**Background**

A robotics laboratory is building a humanoid that pitches baseballs, to study how people throw. It needs a wire-driven robotic hand with a powered three-axis wrist for the end of the arm. Two are built a year. The laboratory works with a university workshop for machining and printing, outside firms for sheet metal, casting, moulding, gears and circuit boards, and the usual stockists of motors and standard parts.

**Goals**

- Grip a 74 mm, 145 g baseball through a throw, and keep the grip if power fails.
- Have five digits. Thumb, index and middle finger close under power. Ring and little finger, and the spread of all digits, may be set by hand.
- Turn the wrist by at least 160° in yaw, 50° in pitch and 100° in roll.
- Reach 2400°/s at each wrist axis and 3500°/s at the knuckles.
- Give peak torques of 5 N m in yaw, 3 N m in pitch and 9 N m in roll.
- Press with 150 N at a fingertip. The roll joint must bear the 17 N m that this puts on it.

**Constraints**

- At most 250 mm from the elbow's mounting face to the longest fingertip.
- At most 1.5 kg in all, with as little as possible on the moving arm. Equipment may be screwed to the trunk, about 600 mm away along the arm.
- The elbow takes M3 screws at (±18, −23) and (±19.3, 33) mm from the yaw axis, and 3 mm dowels at (±19.3, 2) mm.
- Supply is 48 V for motors and 5 V for sensors. The motor drivers sit elsewhere on the robot, so leads from the arm must cross the moving joints.
- Duty is one throw of 0.3 s a minute, indoors and dry.

The designer's answer:

**What a throw and a fingertip ask**

The brief holds two kinds of load. A throw needs speed: 2400°/s is 400 rpm at a wrist joint. A press needs strength: 150 N on the middle finger, 113 mm above the wrist's centre, puts 150 × 0.113 = 17 N m on the roll joint. The wrist's plates and shafts are sized for the 17 N m, its motors for the driving torques.

**Crossing two axes to stay short**

Pitch and roll can stand one above the other or cross at one point. Stacked, they would add at least one 22 mm bearing eye to the height and use most of the slack under 250 mm. I let them cross in one block, 102 mm above the elbow. The middle fingertip then stands at 220 mm.

The gearing goes where there is room. The roll gearbox sits beside the palm and walks round its fixed sector with the hand. The pitch gearbox sits 106 mm behind the wrist's centre, on a long shaft. Yaw turns in the base.

**Worm gears at all six drives**

A flat 32 mm motor gives 0.42 N m at peak. Roll needs 9 N m, so direct drive falls short by a factor of 21. A planetary gearhead would close that gap, but it runs backward freely; on the winches it would drop the ball at a power cut unless a brake were added. A single-start worm gives the ratio in one stage and resists being driven back.

One thread serves everywhere: module 1, 12 mm pitch diameter. Pitch and roll have 40-tooth wheels: 16,000 rpm / 40 = 400 rpm, just the speed asked. With 55 % passed on:

- Roll: 0.42 × 40 × 0.55 = 9.2 N m.
- Pitch: 0.20 × 40 × 0.55 = 4.4 N m. The driver limits the current against a load to 7 A, because the gearbox stands on a nylon post.
- Yaw: 0.31 × 36 × 0.9 × 0.55 = 5.5 N m, where 0.9 is the flexible shaft's share.

Roll puts 9.2 / 0.020 = 460 N of thrust on its worm, and 850 N at 17 N m. Each wrist worm therefore has thrust bearings rated at 2200 N static, beside its ball bearings. The wrist's wheels are throated phosphor bronze, so that each flank bears on a line.

**Two motors on the trunk**

The yaw gearmotor is 62 mm long and the base 46 mm wide, so a motor in line with the worm would stick out by more than the base's own width. It goes on the trunk and drives through a flexible shaft. That shaft winds up under load, so a magnet and sensor read the true yaw angle in the base.

The thumb's winch also goes on the trunk. A third winch beside the other two would add 30 mm of width and another motor to the arm.

**Pulling fingers across a moving wrist**

Motors in the fingers are ruled out by size: they are 16 mm thick and a digit is 9.4 mm. Bare lines over pulleys fail at the wrist. A line 10 mm off the roll axis changes by 10 × 2.09 rad = 21 mm over 120°, twice the 10.6 mm that closes a finger. Sheathed lines keep their length, so each winch ends in a sheath that bows freely to the hand.

The line is 0.7 mm braided UHMWPE of 800 N; steel rope would saw into the printed links. Its lever is 4.35 mm at a straight knuckle, 2.4 mm at the middle joint and 2 mm at the last, so a finger bends at the knuckle first. A ball that stops the knuckle sends the remaining line to the outer joints. Torsion springs open them again.

The index finger's winch stands beside the uprights. The middle finger's stands further back, clear of the roll motor's sweep, and a worm with a 41 mm longer neck reaches its motor in front.

**Nylon where it can, metal where it must**

At two units a year no mould or die is justified. Housings, knuckles and carriers are sintered PA12, with reamed or bored bearing seats and brass inserts. The links are printed in tough resin, in one piece with their forks, tongues and stops and, in the powered digits, the line's tunnel.

The wrist plates can't be nylon. A 150 N push on the fingers lands on the rear upright, which has an 18 mm waist where the roll gearbox passes. At the waist's foot, 36 mm below the bearing, the moment is 5.4 N m. A solid nylon section of 18 × 5 mm would see 72 MPa and break. The pocketed 6061-T6 upright sees about 236 MPa from bending. The push also presses it down with 515 N, which takes off about 30, so 206 MPa stand against a guaranteed yield of 240. That is thin, but it holds.

Worms are case-hardened 16MnCr5, and the roll stubs 42CrMo4. The winch sectors are acetal, since their teeth carry only 0.09 × 44 × 0.45 / 0.022 = 81 N. Platform and yaw shaft are reamed together, since their two dowels share the yaw torque: 5 / 0.020 = 250 N each, or 14 MPa in the nylon.

**Leads across three joints**

The leads run outside in spiral wrap. Most of the forearm's cross the yaw joint between two P-clips, in a free loop of 290 mm, of which the yaw range asks 160; the middle motor's goes round the front with 220 mm and needs 200. The roll motor's lead arches over the wrist from a third clip. No pull reaches a plug. Roll and the winches find their zero on stop pins.

**Putting it together and getting back in**

The base closes round its shimmed yaw gearing. The winches go onto the platform, and the platform onto the yaw flange. The cross is mounted between its uprights, then both wrist gearboxes, built on the bench, slide onto their shafts and are pinned. Palm and digits follow, and the lines come last, threaded from the fingertips. Slack is taken up at a screw nipple on each winch.

Motors, bearings, Oldham couplings, flexible shaft, line, sheath, plugs and fasteners are bought.

**Check against the brief**

- **Length, 250 mm:** met, 220 mm. The other 30 mm leave room for the taller base that larger yaw bearings need.
- **Mass, 1.5 kg:** to be weighed. The parts with their motors are put at 1145 g; flexible shaft, sheaths and leads are estimated to add 0.3 kg. That leaves 1500 − 1145 − 300 = 55 g for larger yaw and worm bearings and a taller base.
- **Trunk, 600 mm away:** met for a straight arm, with sheath and flexible shaft about 700 mm long. What a bent arm and a turned wrist need must be worked out.
- **Range:** met, with 180° yaw, 60° pitch and 120° roll between stops. A bent thumb, set lowest, can touch the thumb winch if that is mounted right beside the hand.
- **Wrist torque:** to be tested. The sums give 5.5, 4.4 and 9.2 N m in short bursts, but they rest on the worms' assumed efficiency. Below 9 / (0.42 × 40) = 54 %, roll needs a stronger motor.
- **Speed:** to be tested. The motors allow 14,900 × 6 / 36 = 2480°/s in yaw and 58,000 × 6 / 44 × 0.8 = 6300°/s at the thumb's knuckle, the slowest. Pitch and roll just reach 2400°/s, so any drop under load calls for faster motors. Top speed and peak torque don't come together. Only springs open the digits, and their speed has still to be calculated. Pitch is estimated to need 49 of its 60° to reach full speed and stop.
- **Fingertip, 150 N:** missed. The index line brings 190 N to the knuckle: 190 × 4.35 / 48.3 = 17 N at a straight tip. The middle finger gives 13 N and the thumb 15 N. At the middle finger, 150 N would need 1.9 kN in an 800 N line. A straight link pushed back on its stop bears only about 30 N. A push of 150 N would also put 17 / 0.033 = 515 N on each pitch bearing. These are therefore 16 mm across and rated at about 570 N static; 12 mm ones bear only about 270. The upper yaw bearing would get 150 × 205 / 17.5 = 1760 N, above its static rating of about 1040 N. Closing the gap in press takes a thicker line, larger winches and stronger links, and so a larger hand: will 13 N do for the laboratory? The 17 N m at the roll joint still calls for two yaw bearings rated above 1760 N, since the lower one takes 1760 − 150 = 1610 N. The base must grow taller to hold them.
- **Roll joint, 17 N m:** missed on the static rating of the worm's ball bearings. The teeth push with 850 N, or 850 / cos 20° = 905 N with their separating force, which is about 450 N on each of the sector's two bearings. They are the same as the pitch bearings, rated at about 570 N. One bronze tooth alone is estimated at 206 MPa, and ordinary phosphor bronze is allowed 200; normally two share the load. The sector is therefore cut from hard-drawn phosphor bronze with a yield of at least 250 MPa; a wider rim would gain little, as the 12 mm worm bears on only about 8 mm of it. The worm's ball bearings, rated at about 220 N, must give way to ones above 300 N: half of the separating 850 × tan 20° = 309 N, and 850 × 6 / 35 = 146 N because the thrust acts 6 mm off the worm's axis. Such bearings are 13 mm across and would take away the ledge on which the 12 mm thrust bearings stand, so the roll gearbox's end plates have to be worked out anew.
- **Grip in a throw:** to be tested. The estimate is 39 N in the weakest direction with a pad friction of 0.8, but 11 N with 0.6, so the pads must be kept clean. Roll at peak current asks 25 N, and a throw at top speed 28 to 36 N, against 46 to 53 N in those directions at 0.8. At 0.6 the ball can slip, and the pads would need a grippier rubber. With a ball in the hand, yaw against the throw's sense is held to half speed, 1200°/s. Nothing in the hand senses a ball, so the yaw driver keeps to that limit unless all three winches report an open hand. That is half the speed asked, so the laboratory must say whether it is enough. A slipping ball can still hit someone, so the robot throws only inside a net. The switch on the net's gate is in series with the robot's stop button, and stops it when the gate is opened. Shutting the gate doesn't start it again: that takes a reset by hand outside the net, once nobody is inside.
- **Grip without power:** to be tested. The winch worms pass on about 45 %, which should lock them. The greased wrist worms hold only at rest.
- **Duty:** to be tested for motor temperature. The drivers cut out on overload.
- **Elbow pattern:** met for the screws. The dowels are to be tested: their 3.03 mm holes lie in two separate nylon cheeks, which leaves little room for error in their distance. If they bind, one hole must become a slot.
- **Five digits, three of them powered; 48 V and 5 V:** met.

**Stray balls and overloaded bearings**

The model below doesn't have the larger yaw bearings with their taller base, nor the larger ball bearings on the roll worm. These and the laboratory's answers hold up its release. The first throw waits until the net stands, its gate switch and reset have been tried, the pads' friction is measured and the yaw limit is set.

design.py (build123d, millimetres) builds the pieces and their assembly, and ends with product, the parts list, where each made piece names the folder of its shop programs. Its other words: bodies: what moves as one, the first standing still; joins: how the copies of a body hold; joints: a tree, each at 0 in the pose drawn; stops: copies that meet at the end of a range; loops: pins that close a linkage; couples: gears, screws, belts and cables; springs: their two ends; cables: drawn only; order: each copy with the way it comes from, and how far; show: about six seconds of the product at work; stands: false if it is held, hung or bolted down; mounted: what a wall, door or bench holds; part_of: the larger machine; yearly: how many are made in a year; spec: the ratings, loads, sizes and flows of such a product; drives: what moves each axis; tools: tool points with their payload; tolerances: datums, sizes and fits that matter, by piece. Part 1 of 5:

FILE: design.py
"""Wire-driven pitching hand: a yaw-pitch-roll wrist and three digits, all driven through worm gears, and two digits set by hand."""
import math
from collections import defaultdict
from functools import cache

from build123d import *


X, Y, Z = Vector(1, 0, 0), Vector(0, 1, 0), Vector(0, 0, 1)
SIDES = (-1, 1)
LEAD_IN, EDGE = 0.3, 0.2
CROSS_PIN, DOWEL = 2, 3
DOWEL_TIGHT, DOWEL_EASY, GLUE_PLAY = DOWEL - 0.02, DOWEL + 0.03, 0.1
CORNER, DEEP_CORNER = 1.2, 2.1  # inside corners of milled pieces
PITCHES = {1.6: 0.35, 2: 0.4, 2.5: 0.45, 3: 0.5}
CLEAR = {1.6: 1.8, 2: 2.2, 2.5: 2.7, 3: 3.4}
SET_HOLE, SHIM = 2.5, 0.3  # in sintered housings, end play is set by wide holes or by a shim
HEADS = {2: (3.8, 1.5), 2.5: (4.5, 2), 3: (5.5, 2.5)}  # ISO 4762: head diameter, key

# Ball bearings: bore, outside, width, inner ring's outside, flange diameter, flange width
MF106 = (6, 10, 3, 7.2, 11.2, 0.6)
MR106 = (6, 10, 3, 7.2, 10, 0)
MF128 = (8, 12, 3.5, 9.2, 13.6, 0.8)
F688 = (8, 16, 5, 10.2, 18, 1.1)  # 570 N static: 17 N m at the roll joint put 515 N on each pitch bearing and 450 N on each of the roll sector's
B6801 = (12, 21, 5, 14.9, 21, 0)
FLANGE_PLAY, SEAT_PRESS = 0.6, 0.01  # seats in metal are N7
JOURNAL, SEAT, FLANGE_ROOM = MF106[0], MF106[1] - SEAT_PRESS, MF106[4] + FLANGE_PLAY
PRINTED_SEAT, YAW_SEAT = (size[1] - 0.02 for size in (MF106, B6801))  # nylon gives, so its seats are cut tight
AXLE, AXLE_SEAT, AXLE_COLLAR = MF128[0], MF128[1] - SEAT_PRESS, 10
THRUST_D, THRUST_T, THRUST_WASHER, SEAT_LIP = 12, 4.5, 1.4, 8.4  # F6-12M thrust bearings take the wrist worms' 460 N

# Worm gearing: one right-handed, single-start thread serves all six drives. The polished worms run in synthetic gear grease. The wheels are throated,
# so each flank bears on a line across its face: at the roll drive's peak of 490 N, 440 MPa on one tooth, and 330 as two share it
MODULE, PRESSURE_ANGLE = 1, 20
WORM_D, WORM_HALF, WORM_TAPER = 12, 8, 1.6
WORM_LEAD = math.pi * MODULE
WORM_TIP, WORM_ROOT = WORM_D + 2 * MODULE, WORM_D - 2.5 * MODULE
HELIX = math.degrees(math.atan(MODULE / WORM_D))
THROAT_R, THROAT_DEPTH = 8, 0.4  # a little wider than the worm, so that the flanks bear across the face and not at its edges
NECK, SHOULDER, BOX_END = 7.6, 16, 19
TANG, TANG_START, TANG_END, FLAT_LENGTH = 4, 19.2, 25, 4.8
FLATS = {3: 1.1, 4: 1.5}  # shaft diameter: its flat's distance from the axis
CENTRE_HOLE = 2
SOCKET_PLAY, SOCKET_MOUTH, SOCKET_DEPTH, SOCKET_PILOT = 0.1, 1.4, 7, (3, 9)  # the roll worm's D-shaped socket for its motor's shaft
YAW_TEETH, WRIST_TEETH, FINGER_TEETH, MIDDLE_TEETH = 36, 40, 44, 38
BACKLASH = {YAW_TEETH: 0.2, WRIST_TEETH: 0.1, FINGER_TEETH: 0.2, MIDDLE_TEETH: 0.2}  # more where the housing is sintered
SECTOR_TEETH = {WRIST_TEETH: 15, FINGER_TEETH: 13, MIDDLE_TEETH: 17}  # of the whole wheel's
CENTRES = {teeth: (WORM_D + MODULE * teeth) / 2 for teeth in BACKLASH}
YAW_CENTRES, WRIST_CENTRES, FINGER_CENTRES, MIDDLE_CENTRES = CENTRES.values()
WEB, RIM_DEPTH, SECTOR_FILLET = 4, 4, 2.5
COUPLING_D, COUPLING_START, COUPLING_LENGTH, SET_SCREW_IN = 10, 19.5, 14, 3  # rigid, since the yaw spindle has one bearing only
OLDHAM_START, OLDHAM_LENGTH, OLDHAM_HUB = 21.4, 10.2, 3.7  # takes up 0.5 between a worm's axis and its motor's

# Motors
SLIM_SHAFT_OUT, FLAT_SHAFT_OUT, MOTOR_FLAT = 11, 9, 5.5
SLIM_D, SLIM_LENGTH, GEARED_LENGTH, SLIM_SHAFT, SLIM_PILOT = 16, 52, 62, 3, 7
ENCODER_D, ENCODER_LENGTH = 14, 7
SLIM_SCREWS = [(s * 5.5, 0) for s in SIDES]
FLAT_D, FLAT_FLANGE, FLAT_BOARD, FLAT_LENGTH_ALL, FLAT_ROTOR_D, FLAT_PILOT = 32, 3.5, 1.2, 14, 30, 10
FLAT_TAB, FLAT_TAB_WIDTH, FLAT_BOLT_R, FLAT_SUNK = 20, 12, 9, (5, 2.6)
FLAT_SCREW_ANGLES, TAB_ANGLES = (105, 225, 345), {"pitch": 240, "roll": 105}

# Base
BASE_HALF, BASE_FRONT, BASE_BACK, BASE_TOP = 23, -41, 25, 31.5
WINDOW_HALF, WINDOW_LOW, WINDOW_HIGH, BEAM_BACK = 12, 8, 20, -34
FLOOR_HALF, FLOOR_FRONT, FLOOR_TOP, COVER_LOW, WHEEL_ROOM = 15.5, -14, 12.5, 25, 39.6
YAW_WORM_Z, YAW_FACE, YAW_HUB, YAW_NOSE, YAW_PIN_Z = 17, 7, 18, 14.6, 22.5
YAW_LIGHTENING_D, YAW_LIGHTENING_R, YAW_RECESS_W, YAW_WEB = 5.2, 12.2, 6, 3
BEARING_LIP = 18
FRONT_INSERTS = [(x, BASE_FRONT, 24.5) for x in (-17, 0, 17)]
CLIP_INSERT = (0, BASE_BACK, 28.2)
HEEL_BACK, HEEL_TOP = 38, 8  # under the weight of the pitch gearbox
ELBOW_INSERTS = [(18, -23), (19.3, 33)]
COVER_SCREWS = [(19.3, -13), (19.3, 20)]
CHEEK_SCREWS = [(WINDOW_HALF, -33, 4), (FLOOR_HALF, 14, 9.2)]
CHEEK_GRIP = 4
# The floor is the datum of the yaw gearing: cover and cheeks are dowelled to it, in holes that are reamed from their bearing seats
CHEEK_DOWELS, COVER_DOWELS, BASE_DOWEL = [(WINDOW_HALF, -38, 4), (FLOOR_HALF, 7, 9.5)], [(s * 12, 21) for s in SIDES], 8
DOWEL_SLOT = (DOWEL + 0.6, DOWEL + 0.06)  # the front dowel places each cheek; the rear one stands in a slot and only keeps it from turning
ELBOW_DOWEL, DOWEL_DEPTH, REAR_WALL = (19.3, 2), 4.5, 17
COVER_POCKET, FLOOR_POCKET = ((-11, 11), (-34, -13), (COVER_LOW, 29.5)), ((-5.5, 5.5), (-39, -14), (0, 6))  # in the undersides
SEAM_W, SEAM_DEPTH = 0.5, 0.3
CHEEK_NOTCH = (7.5, 4, 6)
YAW_SHAFT_D, YAW_SHAFT_LOW, YAW_SHAFT_BORE, YAW_BORE_LOW = B6801[0], 5.7, 7, 14
YAW_FLANGE_D, YAW_FLANGE_LOW, YAW_FLANGE_TOP = 26, 32, 36
YAW_SCREWS = [(a * 7.5, b * 5) for a in SIDES for b in SIDES]
YAW_DOWELS, YAW_DOWEL, YAW_DOWEL_DEPTH = [(0, s * 10) for s in SIDES], 10, 7  # they carry the yaw torque
YAW_STOP_RS, YAW_STOP_SPAN, YAW_STOP_LOW = (14, 19), (40, 80), 29  # a lug under the platform, in a groove of the cover
MAGNET_D, MAGNET_H, MAGNET_POCKET = 6, 2.5, 6.05

# Boards
BOARD_T, BOARD_SPACER_D, BOARD_SPACER_H = 1, 4, 3.5
SENSOR_OUTLINE = (-8, 15.5, -6, 13.7)  # about the chip
SENSOR_HOLES = [(s * 4.5, 11) for s in SIDES]
YAW_SENSOR_Z, YAW_SENSOR_ROOM = 2.2, 6.6
ADAPTER_SIZE, ADAPTER_Y, ADAPTER_ROW, SOCKET_H = (35, 12.6), 25.5, 3, 4.6
WRIST_SOCKET = 3 + BOARD_SPACER_H + BOARD_T + SOCKET_H  # from the worm's axis
PLUGS = {"Signal plug": ((14, 10, 6.5), 2.5, 5, 2), "Power plug": ((12, 11, 5.2), 3.5, 3, 1)}  # size, pitch, ways in a row, rows
RIBBON, PHASE_D, SIGNAL_D, STRAND_D = (12, 0.3), 1.3, 2, 0.7
LEAD_D, BAND_T, BAND_W, RAIL_BAND_Y = 4, 0.8, 2.5, 29.7  # cable ties
CLIP_DS, CLIP_W, CLIP_EYE = {"Hand clip": 4, "Forearm clip": 10.5, "Base clip": 13}, 6, 2.6  # P-clips at the ends of the loops that take up wrist and yaw

# Flexible shaft and the yaw motor unit
NIPPLE_THREAD, NIPPLE_PITCH, NIPPLE_BORE, NIPPLE_OUT, THREAD_RELIEF = 12, 1, 7.6, 8, (10.4, 1.6)
BUSH_D, BUSH_LIP = 14, 2
UNION_AF, UNION_LENGTH, UNION_THREAD, FERRULE_D, FERRULE_END, CASING_D = 15, 8, 5, 9.4, 14.4, 12
COLLAR_D, COLLAR_EDGE = 17, 0.6
CORE_END_D, CORE_END_SPAN, SHAFT_BEND_R = 7, (-10.5, 12), 100
YAW_UNIT_AT, YAW_UNIT_TURN = (-78, 28, 22), 5
BAR_FOOT_W, BAR_FOOT_H, BAR_FOOT_BACK, BAR_FOOT_INSERTS = 8, 7, 26, (14, 22)  # each side bar stands on the plane of the base's underside
YAW_PLATE_FRONT, YAW_PLATE_T = 6, 4
YAW_PLATE_SCREWS = [(s * 12.5, z) for s in SIDES for z in (6, -7)]
ADAPTER_D, ADAPTER_T, ADAPTER_BOSS, ADAPTER_END, ADAPTER_PILOT, ADAPTER_BOLT_R = 23.6, 12, 14.4, 22, (14, 1.5), 9.2
SPINDLE_SHOULDER = -1
OIL_HOLE, OIL_ANGLE, OIL_Z = 2, 70, 2.5
BAR_HOLES, BAR_DIMPLE = [(y, z) for y in (18, 22.5, 27) for z in (4.5, -0.5, -5.5)], (25, 1.6, 1.5)

# Forearm
PLATFORM_LOW, PLATFORM_TOP, PLATFORM_FRONT, PLATFORM_BACK = 34.5, 37.5, -14, 26
PLATFORM_WINDOWS = [((-39, -15), (-6, 13)), ((-37, -13), (27, 56)), ((-37, -13), (72, 86))]  # under the middle finger's worm
PLATFORM_RIB, PLATFORM_RIB_TOP, PLATFORM_RIM_TOP = 2.4, 48, 43  # along the tail that carries the pitch post and the middle finger's gearbox
SPINE_HALF, SPINE_END, SPINE_TOP, SPINE_CROWN, SPINE_SEAT, SPINE_GAP, SPINE_RIB = 11, 20, 54.3, 58, 42, 8.7, 3.8
WRIST_Z, PITCH_POSE = 102, -3
YAW_RANGE, PITCH_RANGE, ROLL_RANGE = (-60, 120), (-35, 25), (-65, 55)  # each ends on a stop; within them the hand clears the forearm in every pose
PLATE_T = 5
UPRIGHT_W, UPRIGHT_INNER, UPRIGHT_FOOT, UPRIGHT_STEP, TONGUE_W = 22, 14, 44, 55.8, 19
UPRIGHT_SCREW_X, UPRIGHT_SCREW_ZS = 6.6, (47.7, 52.3)
UPRIGHT_SCREWS = [(s * UPRIGHT_SCREW_X, z) for s in SIDES for z in UPRIGHT_SCREW_ZS]
ROD_DRAW = 0.25  # the uprights' tie rods end so far inside each face of the spine, so that their screws squeeze it
UPRIGHT_POCKET, UPRIGHT_POCKET_ZS, UPRIGHT_POCKET_DEPTH = 14, (60, 90), 3  # on the inner face
WAIST_W, WAIST_ZS = 18, (66, 92)  # the rear upright is narrower where the roll gearbox passes
PITCH_BOX_Y = 106
POST_HALF, POST_FRONT, POST_HEAD, POST_SCREWS, POST_SEAT, POST_SUNK, POST_RAIL_SCREW = 4.5, 81.5, 4, (84.5, 91.5), 40, 2.5, 7

# Finger gearboxes, about the middle of the worm
INDEX_WINCH_X, INDEX_WINCH_Y, MIDDLE_WINCH_X, MIDDLE_WINCH_Y = 26, 5, -28, 76  # the middle finger's stands behind all that the roll motor sweeps
WORM_REACH = 41  # the middle finger's worm reaches so much further, to its motor in front
WINCH_TEETH = {"index": FINGER_TEETH, "middle": MIDDLE_TEETH, "thumb": FINGER_TEETH}
BLOCK_HALF, BLOCK_LOW, BLOCK_TOP, BLOCK_INNER = 15, -10, 8.5, 13
WINCH_Z = PLATFORM_TOP - BLOCK_LOW
FOOT_X, FOOT_Y, FOOT_TOP, UNDER_HEAD, HEAD_ROOM = 10.5, 16, 11.2, -11.3, 4.4
NUT_AF, NUT_TRAP, NUT_H, NUT_LEVELS = 4, 4.15, 1.6, (3.9, -6.6)
ARM_T, MOTOR_PLATE_Y, SLIM_FACE = 5, 36, 39
MOTOR_PLATE_SCREWS = [(s * 12.5, z) for s in SIDES for z in (4.7, -1)]
MOTOR_PLATE_HOLE = 2.4  # ISO 273 medium, since the plate is used as sintered; the pilot centres the motor
SIDE_INNER, SIDE_T, SIDE_TOP, SIDE_FRONT, SIDE_BACK, SIDE_KNEE, SIDE_ROUND = 7.5, 6, 35.5, -8.2, 14, 18.5, 7.5
BRIDGE_YS, BRIDGE_ZS, BRIDGE_SUNK = (7.5, SIDE_BACK), (SIDE_TOP, 40), 2
BRIDGE_FRONT = 4.5  # the bridge is wider round the sheath's seat, and tapers to the end that the thumb's fan passes
MIDDLE_TOP, MIDDLE_BACK, MIDDLE_ROUND, MIDDLE_LEG = 32, -11, 2, (8.5, 15.5)  # the front leg stands on the platform
MIDDLE_BRIDGE_W, MIDDLE_BRIDGE_T, MIDDLE_SCREW_Y, SEAT_BOSS = 8, 3, -7.8, (5.2, 1.2)
FINGER_FACE, FINGER_HUB = 7, 13
SECTOR_OFFSETS, WINCH_STROKE = {FINGER_TEETH: 6, MIDDLE_TEETH: 3}, 100  # with the digit straight, the sector's middle stands so many teeth behind the worm's; degrees that it swings forward
DRUM_D, DRUM_ROOT, DRUM_GROOVE, DRUM_SHAFT_HALF = 13, 11.5, 2.2, 10.5
DRUM_INNER = SIDE_INNER - MF106[5]
DRUM_MID = -(DRUM_INNER - LEAD_IN + FINGER_FACE / 2) / 2
WIRE_D, WIRE_HOLE, SHEATH_D, SHEATH_END_D, SHEATH_END, SEAT_DEPTH = 0.7, 1.1, 2.4, 3, 4, 2
DRUM_R = (DRUM_ROOT + WIRE_D) / 2
# On the sector's web, by radius and angle: the screw nipple in which the wire is drawn taut and clamped, and the pin that ends the stroke
ANCHORS, ANCHOR_D, ANCHOR_LENGTH, ANCHOR_PRESS = {FINGER_TEETH: (15, 38), MIDDLE_TEETH: (12.5, 58)}, 4, 9, 0.05
ANCHOR_BOSS = 7  # on the drum's side, the web stands as high as the rim round the nipple
WINCH_STOPS, WINCH_STOP, WINCH_SLOT_W, WINCH_SLOT_OUT = {FINGER_TEETH: (10, 22), MIDDLE_TEETH: (9, 33)}, 18, 3.4, 9.5
EXIT_LEANS = {"index": 18, "middle": 0, "thumb": -25}  # each wire leaves the back of its drum, leaning back by so much

# Thumb winch, about the middle of its worm
THUMB_WINCH_AT = (81.5, -28, 13.5)
WINCH_HALF, WINCH_FRONT, WINCH_CHANNEL, WINCH_FOOT_Y, WINCH_FOOT_TOP = 16.2, -23.5, 8, -19, 12
WINCH_WALL, WINCH_POCKET_YS = 2, ((-15.5, -4), (4, 11))  # pockets in the underside
THUMB_SIDE_HALF, THUMB_SIDE_TOP, THIN_SIDE_OUT, THICK_SIDE = 13.3, 36.5, -11.5, (5.8, 14)
STRAP_T, STRAP_W, STRAP_YS, STRAP_SCREW_Z = 2.5, 5.4, (-9.5, 9.5), 33
STRAP_LEG, STRAP_BOSS, DECK_LAP, DECK_BACK = 2, (9, 6, 2), 2, 5.8
TALL_PLATE = (24, 16.5)

# Wrist gearboxes, about the sector's axis
END_INNER = BOX_END - PLATE_T
END_TOP_R, END_R, EAR_TOP, LEG_DROP, LEG_NOTCH = 12.5, 17.5, 5.6, 17, 9.5
RAIL, RAIL_R, RAIL_X, FLAT_PLATE_Y = 6, 1.5, 14.5, 32
EAR_YS = (-BOX_END + PLATE_T / 2, BOX_END - PLATE_T / 2, FLAT_PLATE_Y + PLATE_T / 2)
BAR_SCREW_YS = (-11.8, -POST_RAIL_SCREW, 11.8)
RAIL_HOLES = {"pitch": sorted({*EAR_YS, -POST_RAIL_SCREW, POST_RAIL_SCREW, ADAPTER_Y}), "roll": sorted({*EAR_YS[:2], *BAR_SCREW_YS})}
MOTOR_BOSS_D, MOTOR_BOSS_H = 23, 2.2  # the roll motor sits on the rear end plate, so that it sweeps little room
MOTOR_FACES = {"pitch": FLAT_PLATE_Y + PLATE_T, "roll": BOX_END + MOTOR_BOSS_H}
RAIL_ENDS = {"pitch": MOTOR_FACES["pitch"], "roll": BOX_END}
TIE_D, TIE_RODS = 4, [(s * 14, -5.6) for s in SIDES]
CHEEK_INNER, CHEEK_HALF, CHEEK_LOW, CHEEK_TOP, CHEEK_LIP, CHEEK_SCREW_Z = 5.5, 18, -11, 15, 2, 12
WRIST_FACE, WRIST_HUB, WRIST_PIN = 8.6, 15, 3
WRIST_NOSE = CHEEK_INNER  # the bearings' flanges are sunk in the cheeks
ROLL_SECTOR_TURN = -360 / WRIST_TEETH  # one tooth toward the back of the hand
STOP_R, STOP_ANGLE, CHEEK_STOP, SECTOR_STOP = 11.5, 75, 8, 10  # pins in the sector's web meet pins in the cheeks

# Cross, about the wrist's centre
CROSS_LEFT, CROSS_RIGHT, CROSS_HALF_Y, CROSS_HALF_Z = -15, 11, 13, 10.5
STUB_FLANGE_D, STUB_FLANGE_T, STUB_RECESS, STUB_RECESS_D = 18, 2, 2.5, 18.6
STUB_PILOT, STUB_PILOT_LENGTH, PILOT_PLAY = 6, 3.5, 0.02
STUB_SCREWS = [(a * 5, b * 5) for a in SIDES for b in SIDES]
STUB_DOWELS, STUB_DOWEL_LENGTH = [(s * 6.8, 0) for s in SIDES], 6  # they carry the roll torque
ROLL_BOX_X, LEG_X, LEG_R = -32.5, 13.5, 8.5
PITCH_SHAFT_END, PITCH_BORE, PITCH_BORE_DEPTH = PITCH_BOX_Y + 11.5, 4, 46

# Palm, about the wrist's centre; outlines are (x, z, corner radius)
BAR_LOW = WRIST_CENTRES + RAIL / 2
BAR_T, BAR_FRONT, PALM_FRONT, PALM_T, FAN_T, FINGER_Y = 3, -9, 1.5, 4, 3, -3.5
SCALLOP, SCALLOP_R = 0.8, 10  # in the crossbar's rear edge, for the pitch shaft when the hand is rolled right back
BAR_TOP, PALM_BACK = BAR_LOW + BAR_T, PALM_FRONT + PALM_T
PALM_HEEL_XS, PALM_HEEL_H = (-4.2, 18), 4  # a heel behind the palm stands on the crossbar, so that a fingertip's 150 N pull each screw with 510 N only
PALM_PAD_T, PALM_PAD = 2, [(-4.2, 30, 0), (18, 30, 0), (18, 36.5, DEEP_CORNER), (30, 36.5, 0), (30, 60, 0), (1, 60, 0), (1, 44, DEEP_CORNER), (-4.2, 38, 0)]  # thicker round the slots
PALM_SCREWS, ULNAR_SCREWS, LEG_SCREWS = (-9, -4.5, 3, 11), (-11.3, -7), (-6, -1)
PALM_OUTLINE = [(-19.5, BAR_TOP, 0), (19.9, BAR_TOP, CORNER), (19.9, 29, 0), (18.7, 27, 0), (18.7, 7, 1), (23.5, 7, 1), (24.3, 29, CORNER), (28.6, 30, 1.5),
                (28.6, 35, 1.5), (25.8, 36, CORNER), (28.2, 49, 8), (24.5, 58.5, 4), (4.5, 58.5, 4), (2.3, 52, CORNER), (-1, 52, 0.5), (-0.5, 48.5, CORNER),
                (-14, 39.5, CORNER), (-16.5, 41, 0.5), (-21, 38, 2)]
ULNAR_OUTLINE = [(-19, BAR_TOP, 0), (-4.7, BAR_TOP, 0), (-4.7, 42, 3), (-1.3, 47, 3), (-2.5, 60, 3), (-10, 60, 3), (-11.5, 55.5, CORNER), (-20, 52.5, 3), (-21.5, 43, 3)]
WINDOW_R, WINDOW_W, WINDOW_SPANS = 7.9, 4, ((-7, 48), (132, 168))  # arcs about the fingers' pivot, so that the sheaths are free at any spread
HAND_CLIP = (-9, 40.5)  # on the back of the ulnar plate
FAN_FRONT = PALM_FRONT - FAN_T
FAN_SCREWS, FAN_EYE, FAN_EYE_D = [(21.6, 25.5), (21.3, 13.3), (26.4, 32.5)], (28.4, 8.5), 2.7
THUMB_PIVOT, THUMB_POSE, THUMB_SWING, THUMB_ROLL = (30, 13), 30.5, (2, 82), -45
FAN_R, FAN_SLOT_R, FAN_SLOT_W, FAN_ANGLES = 23, 19.5, 2.7, (-8, 92)
FAN_LAP = [(24.3, 35, 1.5), (24.3, 28, CORNER), (19.2, 28, 1.5), (19.2, 23, 1.5), (24.3, 23, CORNER), (23.8, 15.8, CORNER), (19.2, 15.8, 1.5), (19.2, 10.8, 1.5), (23.6, 10.8, CORNER),
           (23.6, 6.4, 1.5), (28, 5.8, 0)]
THUMB_MP, THUMB_LEAN = (0.7, -11, 7.5), 15  # from its pivot on the fan's face
THUMB_ARM_T, THUMB_ARM_W, THUMB_POST_D, THUMB_POST, THUMB_ROOT = 4, 7, 9, 10, 9  # foot and boss lie behind the thumb

# Finger bases
SPREAD, INDEX_POSE = 15, 3
U_PIVOT, U_ARM, U_W, U_BEND, U_MP = (14.6, 41), 6.8, 4.8, 6.3, 22
U_EYE = U_ARM + U_W / 2 - U_BEND
U_T, U_MP_Y, U_ROOT, U_LAP = 11, 8.5, 14, (U_EYE + 0.2, 2.3)
U_CLAMP_Z, CLAMP_SCREW, CLAMP_BOSS = 11, (2, 10), (6, 5.5)  # a screw through an arc slot of the palm clamps each arm
PEG_D, PEG_H, PEG_SLOT_W = 2, 1.4, 2.4
BRACE_FOOT, BRACE_LUG, LONG_BRACE, SHORT_BRACE, BRACE_W, BRACE_T, BRACE_TAIL = (-4.5, 1.4), (2.5, 13.8), 16, 4.6, 3.2, 1.9, (3.2, 7.4)
BRACE_SCREW, BRACE_SCREW_LENGTH, BRACE_PIN, BRACE_DEPTH = 1.4, 6, (1.5, 6), 5
KNUCKLES = {"ring": (-6.3, 52.3), "little": (-16.2, 45.2)}
KNUCKLE_R, KNUCKLE_T, KNUCKLE_MP, KNUCKLE_PEG = 3.2, 4.4, 2, 4.5
WASHERS, WASHER_DS = {2: 0.3, 3: 0.5}, {2: (2.2, 5), 3: (3.2, 7)}  # ISO 7089: thickness; bore and outside

# Digits: diameter, link lengths, tongue widths at MP, PIP and DIP, side of each joint's cap or screw head, bend of each joint
WIRED_D, WIRED_TONGUES = 9.4, (4.2, 3.2, 3.2)
DIGITS = {
    "thumb": (WIRED_D, (21.3, 17.3, 16.5), WIRED_TONGUES, (-1, 1, 1), 80),
    "index": (WIRED_D, (20.3, 14, 14), WIRED_TONGUES, (1, 1, 1), 90),
    "middle": (WIRED_D, (23.5, 15.5, 15.8), WIRED_TONGUES, (-1, -1, -1), 90),
    "ring": (8.4, (23, 15, 14.3), (2, 2, 2), (1, 1, 1), 90),
    "little": (7.6, (17, 11.3, 11.7), (2, 2, 2), (-1, -1, -1), 90),
}
WIRED = ("thumb", "index", "middle")
LINKS, KNUCKLE_NAMES = ("proximal", "middle", "distal"), ("MP", "PIP", "DIP")
SIDE_FLAT, FORK_PLAY, CLAMP_PLAY, END_PLAY = 0.8, 0.2, 0.05, 0.4
FORK = WIRED_D / 2 + END_PLAY  # from a wired hinge to its fork's floor
TONGUE_BACK, STOP_FACE, TONGUE_START = 4.4, 2, 0.6  # the tongue's square back stops the joint straight
# The wire lies in a groove of each tongue and passes each link in a tunnel, whose roof flares at both mouths. It bends nowhere tighter than the radius of the knuckle's hump.
# Its lever tapers, so that a digit bends at the knuckle first: 4.35 at a straight MP, 2.4 at PIP, 2 at DIP, and more as they bend
HUMP, GROOVE_FLOORS, NOSE_FLOOR, ROOFS, ROOF_MOUTH, ROOF_R, ROOF_END = 4, (-1.6, -1.6, -0.5), -1, (-2.75, -2.75, -1.7), -3.8, 5, 2.6
KNUCKLE_LEVER = HUMP + WIRE_D / 2
# From the sheath's end, the wire runs at a slope and for a length onto a saddle, given as (y, z, radius) from the knuckle; in the thumb, that is the hump itself
FEEDS, FEED_BORE = {"thumb": (12, 5.3, (0, 0, HUMP)), "index": (62, 7.5, (0.3, -7, 4.5)), "middle": (62, 7.5, (0.3, -7, 4.5))}, 1.3
KNUCKLE_CHIN, GROOVE_STARTS = -9, {"thumb": -5, "index": -12, "middle": -12}
WIRE_SHARES = (1, 0.25, 0.15)  # how a free digit's joints share the 10.6 mm of a stroke; a ball or a finger that holds the knuckle back sends them to the other two
PAD_T, PAD_WRAP, PAD_START, PAD_PLAY = 0.5, 120, 5.9, 0.05  # the pads lie flush in the links
PAD_LENGTHS = {"Long pad": 9, "Medium pad": 5.8, "Short pad": 3.8, "Narrow pad": 2.4}
PADS = {"thumb": ("Long pad", "Medium pad", "Medium pad"), "index": ("Long pad", "Narrow pad", "Short pad"), "middle": ("Long pad", "Short pad", "Medium pad")}
PIN_HOLE, PIN_PRESS, PIN_HEAD, PIN_PLAY, PIN_LENGTH, PIN_SLOT, PIN_KNURL = 2, 0.04, 2.6, 0.15, 10, 0.5, 0.9
HINGE_PRESS = 0.04
CAP_W, CAP_END, CAP_T, CAP_POCKET, CAP_FLOOR = 6.3, 4.7, 2.4, 5, 0.6
CAP_PEG, CAP_PEG_Z, CAP_PEG_H = 1.2, 3.5, 0.6
SPRING_R, SPRING_BEND, SPRING_TANG, SPRING_LEG = 2.2, 0.7, 2.4, 3.8
SPRING_WIRE, SPRING_PITCH, SPRING_TURNS, SPRING_PRELOAD = 0.3, 0.31, 4, 90  # wound up on fitting, and further as the joint bends: it holds the joint straight with 2.3 N mm
TANG_TURN = math.degrees(math.asin(SPRING_BEND / (SPRING_R - SPRING_BEND)))
CRIMP_D, CRIMP_LENGTH, CRIMP_Y, CRIMP_SUNK, WIRE_TAIL = 3, 3, -1, 3.6, 2.5


# ---------------------------------------------------------------- features

def frame(origin, z, x=None):
    return Location(Plane(origin, x_dir=x, z_dir=z))


def polar(r, angle, centre=(0, 0)):
    return centre[0] + r * math.cos(math.radians(angle)), centre[1] + r * math.sin(math.radians(angle))


def at_z(points, z):
    return [(x, y, z) for x, y in points]


def at_y(points, y):
    return [(x, y, z) for x, z in points]


def slab(xs, ys, zs, mode=Mode.ADD):
    """A box between two values on each axis."""
    with Locations((min(xs), min(ys), min(zs))):
        Box(*(abs(b - a) for a, b in (xs, ys, zs)), align=Align.MIN, mode=mode)


def bosses(points, along, d, length, mode=Mode.ADD):
    with Locations(*[frame(p, along) for p in points]):
        Cylinder(d / 2, length, align=(Align.CENTER, Align.CENTER, Align.MIN), mode=mode)


def bores(points, along, d, depth, lead=0):
    """Round holes from the points, with a lead-in chamfer at the mouth."""
    bosses(points, along, d, depth, Mode.SUBTRACT)
    if lead:
        with Locations(*[frame(p, along) for p in points]):
            Cone(d / 2 + lead, d / 2 - lead, 2 * lead, align=(Align.CENTER, Align.CENTER, Align.MIN), mode=Mode.SUBTRACT)


def tapped(points, along, d, depth):
    """Blind tapped holes; the drill goes three pitches deeper."""
    bores(points, along, d, depth)
    bores(points, along, d - PITCHES[d], depth + 3 * PITCHES[d])


def insert_holes(points, along, d, depth):
    bores(points, along, d + 1, depth)


def outline(corners):
    """A face from corners (x, y, radius)."""
    with BuildSketch() as face:
        Polygon(*[c[:2] for c in corners], align=None)
        for x, y, radius in corners:
            if radius:
                fillet(face.vertices().sort_by_distance((x, y))[0], radius)
    return face.sketch


def round_corners(sketch, points, radius):
    for point in points:
        fillet(sketch.vertices().sort_by_distance(point)[0], radius)


def arc_slot(centre, radius, span, width):
    """A slot between two angles about a centre."""
    with BuildSketch() as slot:
        SlotArc(Edge.make_three_point_arc(*[polar(radius, a, centre) for a in (span[0], sum(span) / 2, span[1])]), width)
    return slot.sketch


def stop_slot(centre, peg, swing, d, width):
    """The slot in which a peg swings about a centre. It is as much shorter than the swing as it is wider than the peg, so that its ends are the stops."""
    radius, angle = math.hypot(*peg), math.degrees(math.atan2(peg[1], peg[0]))
    spare = math.degrees((width - d) / 2 / radius)
    return arc_slot(centre, radius, (angle + swing[0] + spare, angle + swing[1] - spare), width)


def ring_segment(radii, span, zs, mode=Mode.ADD):
    """A rectangle that is revolved about z between two angles."""
    section = Plane.XZ * outline([(radii[0], zs[0], 0), (radii[1], zs[0], 0), (radii[1], zs[1], 0), (radii[0], zs[1], 0)])
    revolve(Rot(0, 0, span[0]) * section, Axis.Z, span[1] - span[0], mode=mode)


def turn(profile):
    """Revolves a closed profile of (diameter, z) about z."""
    revolve(Plane.XZ * outline([(d / 2, z, 0) for d, z in profile]), Axis.Z)


def tube_profile(bore, d, length, edge=EDGE):
    return [(bore, 0), (d - 2 * edge, 0), (d, edge), (d, length - edge), (d - 2 * edge, length), (bore, length)]


def flat(d, zs):
    slab((FLATS[d], d), (-d, d), zs, Mode.SUBTRACT)


def flank(teeth):
    """Root, middle and tip of an involute flank in the wheel's middle plane, beside a tooth space that lies on +x."""
    pitch_r = MODULE * teeth / 2
    base_r = pitch_r * math.cos(math.radians(PRESSURE_ANGLE))
    involute = lambda r: math.tan(math.acos(min(base_r / r, 1))) - math.acos(min(base_r / r, 1))
    half = lambda r: math.degrees((WORM_LEAD / 2 + BACKLASH[teeth]) / 2 / pitch_r - involute(pitch_r) + involute(r))
    return [Vector(polar(r, half(r))) for r in (pitch_r - 1.25 * MODULE, pitch_r, pitch_r + MODULE)]


def space_angles(teeth):
    return [360 / teeth * (k + 0.5) for k in range(teeth)]


def tooth_outline(teeth, z):
    """The teeth at z from the wheel's middle: each space stands further out along the throat's arc, and aside along the worm's helix."""
    shift = Vector(THROAT_R - math.sqrt(THROAT_R ** 2 - z ** 2), z * math.tan(math.radians(HELIX)), z)
    spaces = [[[(Vector(p.X, s * p.Y) + shift).rotate(Axis.Z, angle) for p in flank(teeth)] for s in SIDES] for angle in space_angles(teeth)]
    with BuildLine() as rim:
        for (falling, rising), (following, _) in zip(spaces, spaces[1:] + spaces[:1]):
            ThreePointArc(*falling[::-1])
            Line(falling[0], rising[0])
            ThreePointArc(*rising)
            Line(rising[-1], following[-1])
    return Face(rim.wire())


def blank_radius(teeth):
    return MODULE * (teeth / 2 + 1) + THROAT_DEPTH


def cut_teeth(teeth, width):
    """A throated worm wheel, whose tips, flanks and roots wrap the worm; one tooth lies on +x."""
    loft([tooth_outline(teeth, k * width / 4) for k in range(-2, 3)])
    Cylinder(blank_radius(teeth), 2 * width, mode=Mode.INTERSECT)


# ---------------------------------------------------------------- bought parts

@cache
def make_cap_screw(d, length):
    head, key = HEADS[d]
    with BuildPart() as screw:
        turn([(0, -length), (0.76 * d, -length), (d, 0.12 * d - length), (d, 0), (head, 0), (head, 0.9 * d), (head - 0.2 * d, d), (0, d)])
        with BuildSketch(Plane.XY.offset(d)):
            RegularPolygon(key / 2, 6, major_radius=False)
        extrude(amount=-0.55 * d, mode=Mode.SUBTRACT)
    return screw.part


@cache
def make_pan_screw(d, length, head, height):
    with BuildPart() as screw:
        turn([(0, -length), (0.76 * d, -length), (d, 0.12 * d - length), (d, 0), (head, 0), (head, 0.45 * height), (0.6 * head, height), (0, height)])
        with Locations((0, 0, height)):
            for angle in (0, 90):
                Box(0.5 * head, 0.12 * head, height, rotation=(0, 0, angle), mode=Mode.SUBTRACT)
    return screw.part


@cache
def make_set_screw(d, length):
    with BuildPart() as screw:
        turn([(0, -length), (0.76 * d, -length), (d, 0.12 * d - length), (d, 0), (0, 0)])
        with BuildSketch():
            RegularPolygon(d / 4, 6, major_radius=False)
        extrude(amount=-0.4 * d, mode=Mode.SUBTRACT)
    return screw.part


@cache
def make_nut():
    with BuildPart() as nut:
        with BuildSketch():
            RegularPolygon(NUT_AF / 2, 6, major_radius=False)
            Circle(1, mode=Mode.SUBTRACT)
        extrude(amount=NUT_H)
    return nut.part


@cache
def make_sleeve(bore, d, low, high):
    """Inserts, washers, shims, magnets and crimps."""
    with BuildPart() as sleeve:
        turn([(bore, low), (d, low), (d, high), (bore, high)])
    return sleeve.part


@cache
def make_spring_pin(d, length):
    with BuildPart() as pin:
        turn(tube_profile(0.6 * d, d + PIN_PRESS, length, 0.1 * d))
        slab((0, d), (-0.05 * d, 0.05 * d), (0, length), Mode.SUBTRACT)
    return pin.part


@cache
def make_dowel(d, length):
    with BuildPart() as dowel:
        turn(tube_profile(0, d, length, 0.1 * d))
    return dowel.part


@cache
def make_outer_ring(size):
    _, d, width, inner, flange, flange_t = size
    race, shield = d - 0.3 * (d - size[0]), 0.2
    rim = [(flange, 0), (flange, flange_t), (d, flange_t)] if flange_t else [(d, 0)]
    with BuildPart() as ring:
        turn([(inner + 0.1, shield), (race, shield), (race, 0), *rim, (d, width), (race, width), (race, width - shield), (inner + 0.1, width - shield)])
    return ring.part


def make_inner_ring(size):
    return make_sleeve(size[0], size[3], 0, size[2])


@cache
def make_thrust_race():
    """The shaft washer of a thrust bearing, with its cage of balls."""
    cage = THRUST_T - THRUST_WASHER - 0.05
    with BuildPart() as race:
        turn([(JOURNAL, 0), (THRUST_D - 0.2, 0), (THRUST_D - 0.2, THRUST_WASHER), (THRUST_D - 1, THRUST_WASHER), (THRUST_D - 1, cage), (JOURNAL + 1, cage),
              (JOURNAL + 1, THRUST_WASHER), (JOURNAL, THRUST_WASHER)])
    return race.part


OLDHAM_SCREWS = [(1, OLDHAM_HUB / 2), (-1, OLDHAM_LENGTH - OLDHAM_HUB / 2)]  # side and place of each hub's set screw


@cache
def make_oldham(shaft):
    with BuildPart() as coupling:
        turn(tube_profile(0, COUPLING_D, OLDHAM_LENGTH))
        ring_segment((COUPLING_D / 2 - EDGE, COUPLING_D), (0, 360), (OLDHAM_HUB, OLDHAM_LENGTH - OLDHAM_HUB), Mode.SUBTRACT)
        bores([(0, 0, 0)], Z, TANG, OLDHAM_HUB, EDGE)
        bores([(0, 0, OLDHAM_LENGTH)], -Z, shaft, OLDHAM_HUB, EDGE)
        for side, z in OLDHAM_SCREWS:
            bores([(0, 0, z)], side * X, 2, COUPLING_D)
    return coupling.part


ANCHOR_EYE = DRUM_MID + ANCHOR_LENGTH - WEB / 2


@cache
def make_screw_nipple():
    """The wire passes the cross hole; the clamp screw is turned from the other end."""
    with BuildPart() as nipple:
        turn(tube_profile(0, ANCHOR_D, ANCHOR_LENGTH))
        bores([(-ANCHOR_D, 0, ANCHOR_EYE)], X, WIRE_HOLE, 2 * ANCHOR_D)
        with BuildSketch(Plane.XY.offset(ANCHOR_LENGTH)):
            RegularPolygon(0.75, 6, major_radius=False)
        extrude(amount=-1.5, mode=Mode.SUBTRACT)
    return nipple.part


@cache
def make_ferrule():
    with BuildPart() as ferrule:
        turn([(WIRE_HOLE, 0), (SHEATH_END_D, 0), (SHEATH_END_D, SHEATH_END), (SHEATH_D, SHEATH_END), (SHEATH_D, 0.5), (WIRE_HOLE, 0.5)])
    return ferrule.part


@cache
def make_slim_motor(length):
    rear = ENCODER_LENGTH - length
    with BuildPart() as motor:
        turn([(0, rear), (SLIM_D - 1, rear), (SLIM_D, rear + 0.5), (SLIM_D, 0), (SLIM_PILOT, 0), (SLIM_PILOT, 1), (0, 1)])
        bores([(0, 0, 1)], -Z, SLIM_SHAFT + 0.1, 9)
        bores(at_z(SLIM_SCREWS, 0), -Z, 2, 4)
    return motor.part


@cache
def make_encoder():
    with BuildPart() as encoder:
        turn([(0, 0), (ENCODER_D - 1, 0), (ENCODER_D, 0.5), (ENCODER_D, ENCODER_LENGTH), (0, ENCODER_LENGTH)])
    return encoder.part


@cache
def make_slim_rotor():
    with BuildPart() as rotor:
        turn([(0, -8), (SLIM_SHAFT, -8), (SLIM_SHAFT, SLIM_SHAFT_OUT), (0, SLIM_SHAFT_OUT)])
        flat(SLIM_SHAFT, (SLIM_SHAFT_OUT - MOTOR_FLAT, SLIM_SHAFT_OUT))
    return rotor.part


FLAT_SCREWS = [polar(FLAT_BOLT_R, a) for a in FLAT_SCREW_ANGLES]


@cache
def make_flat_stator():
    with BuildPart() as stator:
        turn([(TANG + 0.1, -FLAT_FLANGE), (FLAT_D, -FLAT_FLANGE), (FLAT_D, 0), (FLAT_PILOT, 0), (FLAT_PILOT, 1.5), (TANG + 0.1, 1.5)])
        bores(at_z(FLAT_SCREWS, 0), -Z, 2.5, FLAT_FLANGE)
    return stator.part


@cache
def make_flat_board():
    with BuildPart() as board:
        with BuildSketch(Plane.XY.offset(-FLAT_FLANGE)):
            Circle(FLAT_D / 2)
            Rectangle(FLAT_TAB, FLAT_TAB_WIDTH, align=(Align.MIN, Align.CENTER))
            Circle(TANG, mode=Mode.SUBTRACT)
        extrude(amount=-FLAT_BOARD)
    return board.part


@cache
def make_flat_rotor():
    top, end = -FLAT_FLANGE - FLAT_BOARD - 0.5, -FLAT_LENGTH_ALL
    with BuildPart() as rotor:
        turn([(0, end), (FLAT_ROTOR_D - 1, end), (FLAT_ROTOR_D, end + 0.5), (FLAT_ROTOR_D, top), (TANG, top), (TANG, FLAT_SHAFT_OUT), (0, FLAT_SHAFT_OUT)])
        flat(TANG, (FLAT_SHAFT_OUT - MOTOR_FLAT, FLAT_SHAFT_OUT))
    return rotor.part


RIBBON_END = (WRIST_SOCKET, FLAT_PLATE_Y + PLATE_T - ADAPTER_Y + ADAPTER_ROW)
# The pitch ribbon's loop keeps 6 mm from the bare rotor; the 15 g of a yaw at top speed bend it by less than 2 mm
RIBBON_WAY = [(FLAT_TAB - 1, -FLAT_FLANGE - FLAT_BOARD), (23.5, -16), (20, -27), (10, -32), (-5, -29), (-18.5, -21.5), (-23, -11), (-21.8, -2), (-18.7, 5), (-17, 11.5),
              (-RIBBON_END[0], RIBBON_END[1])]  # in the motor's frame

RIBBON_FACING, RIBBON_TWIST = 270, -20  # the way that the adapter board faces, and the twist on the way there


@cache
def make_ribbon():
    """The pitch motor's sensor cable, from its board to the adapter board."""
    with BuildLine(Plane.XZ) as way:
        Spline(*RIBBON_WAY, tangents=[(0, -1), (1, 0)])
    path, count = way.edge(), 3 * len(RIBBON_WAY)
    with BuildPart() as ribbon:
        for k in range(count + 1):
            phase = math.pi * min(k / count / 0.75, 1)
            swing = Rot(0, 0, (RIBBON_FACING - TAB_ANGLES["pitch"]) * math.sin(phase / 2) ** 2)
            with BuildSketch(Plane(swing * frame(path @ (k / count), path % (k / count), Y))):
                Rectangle(*RIBBON, rotation=RIBBON_TWIST * math.sin(phase) ** 2)
        loft()
    return ribbon.part


@cache
def make_shaft_fitting(hexagon):
    """Ferrule of the flexible shaft's casing, with a union nut at the base and a round collar at the motor; M12 x 1."""
    d, edge = (UNION_AF + 2.2, 1.1) if hexagon else (COLLAR_D, COLLAR_EDGE)
    with BuildPart() as fitting:
        turn([(across, z - UNION_THREAD) for across, z in tube_profile(0, d, UNION_LENGTH, edge)])
        if hexagon:
            with BuildSketch(Plane.XY.offset(-UNION_THREAD)):
                RegularPolygon(UNION_AF / 2, 6, major_radius=False)
            extrude(amount=UNION_LENGTH, mode=Mode.INTERSECT)
        bosses([(0, 0, 0)], Z, FERRULE_D, FERRULE_END)
        bores([(0, 0, 0)], -Z, NIPPLE_THREAD, UNION_THREAD)
        bores([(0, 0, 0)], Z, CORE_END_D + 0.2, CORE_END_SPAN[1] + 0.1)
        bores([(0, 0, 0)], Z, TANG + 0.4, FERRULE_END)
    return fitting.part


@cache
def make_core_end():
    low, high = CORE_END_SPAN
    with BuildPart() as end:
        bosses([(0, 0, low)], Z, CORE_END_D, high - low)
        with BuildSketch(Plane.XY.offset(low)):
            Circle(TANG / 2 + 0.02)
            with Locations((FLATS[TANG] + 0.02, 0)):
                Rectangle(TANG, TANG, align=(Align.MIN, Align.CENTER), mode=Mode.SUBTRACT)
        extrude(amount=4.5, mode=Mode.SUBTRACT)
    return end.part


@cache
def make_plug(kind):
    """A keyed housing, lying flat; the leads enter at -y."""
    (width, length, height), pitch, ways, rows = PLUGS[kind]
    with BuildPart() as plug:
        Box(width, length, height, align=(Align.CENTER, Align.CENTER, Align.MIN))
        slab((-2, 2), (0, length / 2), (height, height + 1))
        bores([((k - (ways - 1) / 2) * pitch, length / 2, height / 2 + (n - (rows - 1) / 2) * pitch) for k in range(ways) for n in range(rows)], -Y, 0.6 * pitch, 4)
    return plug.part


@cache
def make_cable_tie(size, radius):
    """Drawn tight round a rail or motor at the origin and the leads that lie on its +x side."""
    with BuildPart() as tie:
        with BuildSketch():
            with Locations((LEAD_D / 2, 0)):
                RectangleRounded(size + LEAD_D + 2 * BAND_T, size + 2 * BAND_T, radius + BAND_T)
                RectangleRounded(size + LEAD_D, size, radius, mode=Mode.SUBTRACT)
        extrude(amount=BAND_W / 2, both=True)
        slab((0, LEAD_D), (-size / 2 - BAND_T / 2, -size / 2 - LEAD_D), (-BAND_W / 2 - BAND_T, BAND_W / 2 + BAND_T))
    return tie.part


def clip_centre(kind):
    r = CLIP_DS[kind] / 2 + BAND_T
    return Vector(0, r + CLIP_EYE, r)


@cache
def make_clip(kind):
    """A P-clip as it is screwed down on z = 0, round leads that run along x."""
    centre = clip_centre(kind)
    with BuildPart() as clip:
        slab((-CLIP_W / 2, CLIP_W / 2), (-CLIP_EYE, centre.Y), (0, 2 * BAND_T))
        bosses([centre - X * CLIP_W / 2], X, CLIP_DS[kind] + 2 * BAND_T, CLIP_W)
        bores([centre - X * CLIP_W / 2], X, CLIP_DS[kind], CLIP_W)
        bores([(0, 0, 0)], Z, CLEAR[2], 2 * BAND_T)
    return clip.part


# ---------------------------------------------------------------- gearing

def centre_hole(z, way):
    return [(0, z - way * CENTRE_HOLE / 2 / math.tan(math.radians(30))), (CENTRE_HOLE, z)]


THRUST_SHOULDER = END_INNER - THRUST_T - SHIM


def worm_ends(wrist, reach=0):
    """The profiles from each end up to the thread's crest. A finger worm has necks that bear on its ball bearings; a wrist worm's journals run on to its thread."""
    foot = THRUST_SHOULDER if wrist else WORM_HALF + WORM_TAPER
    neck = [(JOURNAL, -foot)] if wrist else [(JOURNAL, -SHOULDER), (NECK, -SHOULDER), (NECK, -foot)]
    front = [(JOURNAL - 2 * LEAD_IN, -BOX_END), (JOURNAL, LEAD_IN - BOX_END), *neck, (WORM_ROOT - 0.3, -foot), (WORM_TIP, -WORM_HALF)]
    tang = [(TANG - 2 * LEAD_IN, TANG_END), (TANG, TANG_END - LEAD_IN), (TANG, TANG_START), (JOURNAL - 2 * LEAD_IN, TANG_START), (JOURNAL, TANG_START - LEAD_IN)]
    return front, [(d, z + reach if z > foot else z) for d, z in (*tang, *[(d, -z) for d, z in front[2:]])]


GROOVE_FLOOR = WORM_LEAD / 2 - 2.5 * MODULE * math.tan(math.radians(PRESSURE_ANGLE))


def thread_groove():
    """Eight turns of the groove between a worm's threads."""
    outer = WORM_TIP / 2 + 0.2
    mouth = GROOVE_FLOOR / 2 + (outer - WORM_ROOT / 2) * math.tan(math.radians(PRESSURE_ANGLE))
    section = Plane.XZ * outline([(WORM_ROOT / 2, -GROOVE_FLOOR / 2, 0), (outer, -mouth, 0), (outer, mouth, 0), (WORM_ROOT / 2, GROOVE_FLOOR / 2, 0)])
    groove = sweep(section, Helix(WORM_LEAD, WORM_LEAD, WORM_D / 2), is_frenet=True)
    return [Pos(0, 0, k * WORM_LEAD) * groove for k in range(-4, 4)]


@cache
def make_worm(wrist, reach=0):
    (front, rear), grooves, end = worm_ends(wrist, reach), thread_groove(), TANG_END + reach
    with BuildPart() as worm:
        turn([*centre_hole(-BOX_END, -1), *front, *rear[::-1], *centre_hole(end, 1)[::-1]])
        for groove in grooves:
            add(groove, mode=Mode.SUBTRACT)
        flat(TANG, (end - FLAT_LENGTH, end))
    return worm.part


def socket_section():
    with BuildSketch() as section:
        Circle((TANG + SOCKET_PLAY) / 2)
        with Locations((FLATS[TANG] + SOCKET_PLAY / 2, 0)):
            Rectangle(TANG, TANG, align=(Align.MIN, Align.CENTER), mode=Mode.SUBTRACT)
    return section.sketch


@cache
def make_roll_worm():
    """Its rear end takes the motor's shaft, flat against flat. Its journals slide in their ball bearings, so that the thrust bearings take the thrust."""
    front, grooves, (pilot, depth) = worm_ends(True)[0], thread_groove(), SOCKET_PILOT
    with BuildPart() as worm:
        turn([*centre_hole(-BOX_END, -1), *front, *[(d, -z) for d, z in front[::-1]], (0, BOX_END)])
        for groove in grooves:
            add(groove, mode=Mode.SUBTRACT)
        bores([(0, 0, BOX_END)], -Z, TANG + 2 * SOCKET_PLAY, SOCKET_MOUTH, EDGE)
        bores([(0, 0, BOX_END)], -Z, pilot, depth)
        extrude(Pos(0, 0, BOX_END) * socket_section(), SOCKET_DEPTH, dir=-Z, mode=Mode.SUBTRACT)
    return worm.part


COUPLING_SCREWS, COUPLING_SOCKET = (SET_SCREW_IN, COUPLING_LENGTH - SET_SCREW_IN), TANG_END - COUPLING_START + 1


@cache
def make_coupling():
    with BuildPart() as coupling:
        turn(tube_profile(0, COUPLING_D, COUPLING_LENGTH, LEAD_IN))
        bores([(0, 0, COUPLING_LENGTH)], -Z, SLIM_SHAFT, COUPLING_LENGTH, LEAD_IN)
        bores([(0, 0, 0)], Z, TANG, COUPLING_SOCKET, LEAD_IN)
        bores([(0, 0, z) for z in COUPLING_SCREWS], X, 3, COUPLING_D)
    return coupling.part


def sector_outline(teeth, hub, radius):
    half = 180 / teeth * SECTOR_TEETH[teeth]
    with BuildSketch() as sector:
        with BuildLine():
            rim = CenterArc((0, 0), radius, -half, 2 * half)
            Polyline(rim @ 1, (0, 0), rim @ 0)
        make_face()
        Circle(hub / 2)
        round_corners(sector, [polar(hub / 2, s * half) for s in SIDES], SECTOR_FILLET)
    return sector.sketch


def rim_inside(teeth):
    return MODULE * teeth / 2 - RIM_DEPTH


def web_pocket(teeth, hub, side):
    """The recess between a sector's hub and rim. Beside a drum, the screw nipple's boss grows out of the rim."""
    with BuildSketch() as pocket:
        Circle(rim_inside(teeth))
        if side == DRUM_SIDES.get(teeth):
            with Locations(polar(*ANCHORS[teeth])):
                Circle(ANCHOR_BOSS / 2, mode=Mode.SUBTRACT)
            fillet(pocket.vertices(), CORNER)
        Circle(hub / 2, mode=Mode.SUBTRACT)
    return Pos(0, 0, side * WEB / 2) * pocket.sketch


def cut_sector(teeth, face, hub, bore, pin, nose=0):
    """A sector of a worm wheel: hub, thin web and toothed rim. The cross pin's hole passes behind the web, so that a drift reaches the pin."""
    cut_teeth(teeth, face)
    extrude(sector_outline(teeth, hub, MODULE * teeth), face, both=True, mode=Mode.INTERSECT)
    for side in SIDES:
        extrude(web_pocket(teeth, hub, side), face, dir=side * Z, mode=Mode.SUBTRACT)
    if nose:
        bosses([(0, 0, -nose)], Z, AXLE_COLLAR, 2 * nose)
    for side in SIDES:
        bores([(0, 0, side * (nose or face / 2))], -side * Z, bore, face, LEAD_IN)
    bores([(0, -hub, 0)], Y, pin, 2 * hub)


# The stop pins' angles on the wrist sector, from the worm: two for pitch, one for roll
STOP_FREE = STOP_ANGLE - 2 * math.degrees(math.asin(DOWEL / 2 / STOP_R))
STOP_PINS = {"pitch": [round(side * STOP_FREE - end + PITCH_POSE, 1) for side, end in zip(SIDES, PITCH_RANGE)], "roll": [sum(ROLL_RANGE) / 2 - ROLL_SECTOR_TURN]}
WRIST_SECTOR_HOLES = [polar(STOP_R, a) for angles in STOP_PINS.values() for a in angles]


@cache
def make_wrist_sector():
    with BuildPart() as sector:
        cut_sector(WRIST_TEETH, WRIST_FACE, WRIST_HUB, AXLE, WRIST_PIN, WRIST_NOSE)
        bores(at_z(WRIST_SECTOR_HOLES, WEB / 2), -Z, DOWEL_TIGHT, WEB)
    return sector.part


@cache
def make_finger_sector(teeth):
    with BuildPart() as sector:
        cut_sector(teeth, FINGER_FACE, FINGER_HUB, JOURNAL, CROSS_PIN)
        bores([(*polar(*ANCHORS[teeth]), FINGER_FACE / 2)], -Z, ANCHOR_D - ANCHOR_PRESS, FINGER_FACE)
        bores([(*polar(*WINCH_STOPS[teeth]), WEB / 2)], -Z, DOWEL_TIGHT, WEB)
    return sector.part


YAW_HUB_TOP = [(YAW_NOSE, COVER_LOW - YAW_WORM_Z), (YAW_NOSE, COVER_LOW - YAW_WORM_Z - 0.4), (YAW_HUB, COVER_LOW - YAW_WORM_Z - 0.4), (YAW_HUB, YAW_FACE / 2)]
YAW_LIGHTENING = [polar(YAW_LIGHTENING_R, a) for a in range(0, 360, 36)]
YAW_HUB_LOW = [(YAW_NOSE, FLOOR_TOP + SHIM - YAW_WORM_Z), (YAW_NOSE, -YAW_FACE / 2)]


@cache
def make_yaw_wheel():
    low, high = YAW_HUB_LOW[0][1], YAW_HUB_TOP[0][1]
    with BuildPart() as wheel:
        cut_teeth(YAW_TEETH, YAW_FACE)
        turn([(0, low), *YAW_HUB_LOW, *YAW_HUB_TOP[::-1], (0, high)])
        bores([(0, 0, high)], -Z, YAW_SHAFT_D, high - low, LEAD_IN)
        bores([(-YAW_HUB / 2, 0, YAW_PIN_Z - YAW_WORM_Z)], X, CROSS_PIN, YAW_HUB)
        bores(at_z(YAW_LIGHTENING, YAW_FACE / 2), -Z, YAW_LIGHTENING_D, YAW_FACE)
        for side in SIDES:
            ring_segment([YAW_LIGHTENING_R + s * YAW_RECESS_W / 2 for s in SIDES], (0, 360), sorted((side * YAW_WEB / 2, side * YAW_FACE / 2)), Mode.SUBTRACT)
    return wheel.part


# ---------------------------------------------------------------- base

YAW_SENSOR = frame((0, 0, YAW_SENSOR_Z), Z, Y)
YAW_SENSOR_SCREWS = [(-y, x, YAW_SENSOR_Z + BOARD_T) for x, y in SENSOR_HOLES]


@cache
def make_base_floor():
    x0, _, y0, y1 = SENSOR_OUTLINE
    with BuildPart() as floor:
        slab((-WINDOW_HALF, WINDOW_HALF), (BASE_FRONT, FLOOR_FRONT), (0, WINDOW_LOW))
        slab((-FLOOR_HALF, FLOOR_HALF), (FLOOR_FRONT, BASE_BACK), (0, FLOOR_TOP))
        slab((-FLOOR_HALF, FLOOR_HALF), (REAR_WALL, BASE_BACK), (0, COVER_LOW))
        bores([(0, 0, FLOOR_TOP)], Z, WHEEL_ROOM, COVER_LOW)
        slab(*FLOOR_POCKET, Mode.SUBTRACT)
        # pocket and cable way of the angle sensor
        slab((-y1 - 0.3, 0.3 - y0), (x0 - 0.3, BASE_BACK), (0, YAW_SENSOR_ROOM), Mode.SUBTRACT)
        bosses(YAW_SENSOR_SCREWS, Z, 5.4, YAW_SENSOR_ROOM - YAW_SENSOR_Z - BOARD_T)
        bores([(0, 0, FLOOR_TOP)], -Z, YAW_SEAT, B6801[2], LEAD_IN)
        bores([(0, 0, FLOOR_TOP)], -Z, BEARING_LIP, FLOOR_TOP - YAW_SENSOR_ROOM)
        insert_holes(YAW_SENSOR_SCREWS, Z, 2, 3.5)
        bores(at_z(COVER_DOWELS, COVER_LOW), -Z, DOWEL_TIGHT, DOWEL_DEPTH)
        for side in SIDES:
            insert_holes([(side * x, y, z) for x, y, z in CHEEK_SCREWS], -side * X, 2.5, 5)
            bores([(side * x, y, z) for x, y, z in CHEEK_DOWELS], -side * X, DOWEL_TIGHT, DOWEL_DEPTH)
    return floor.part


def cheek_slot():
    """The rear dowel's slot, which points at the front dowel."""
    front, rear = (Vector(y, z) for _, y, z in CHEEK_DOWELS)
    with BuildSketch(Plane.YZ) as slot:
        with Locations(rear):
            SlotOverall(*DOWEL_SLOT, rotation=X.get_angle(rear - front))
    return slot.sketch
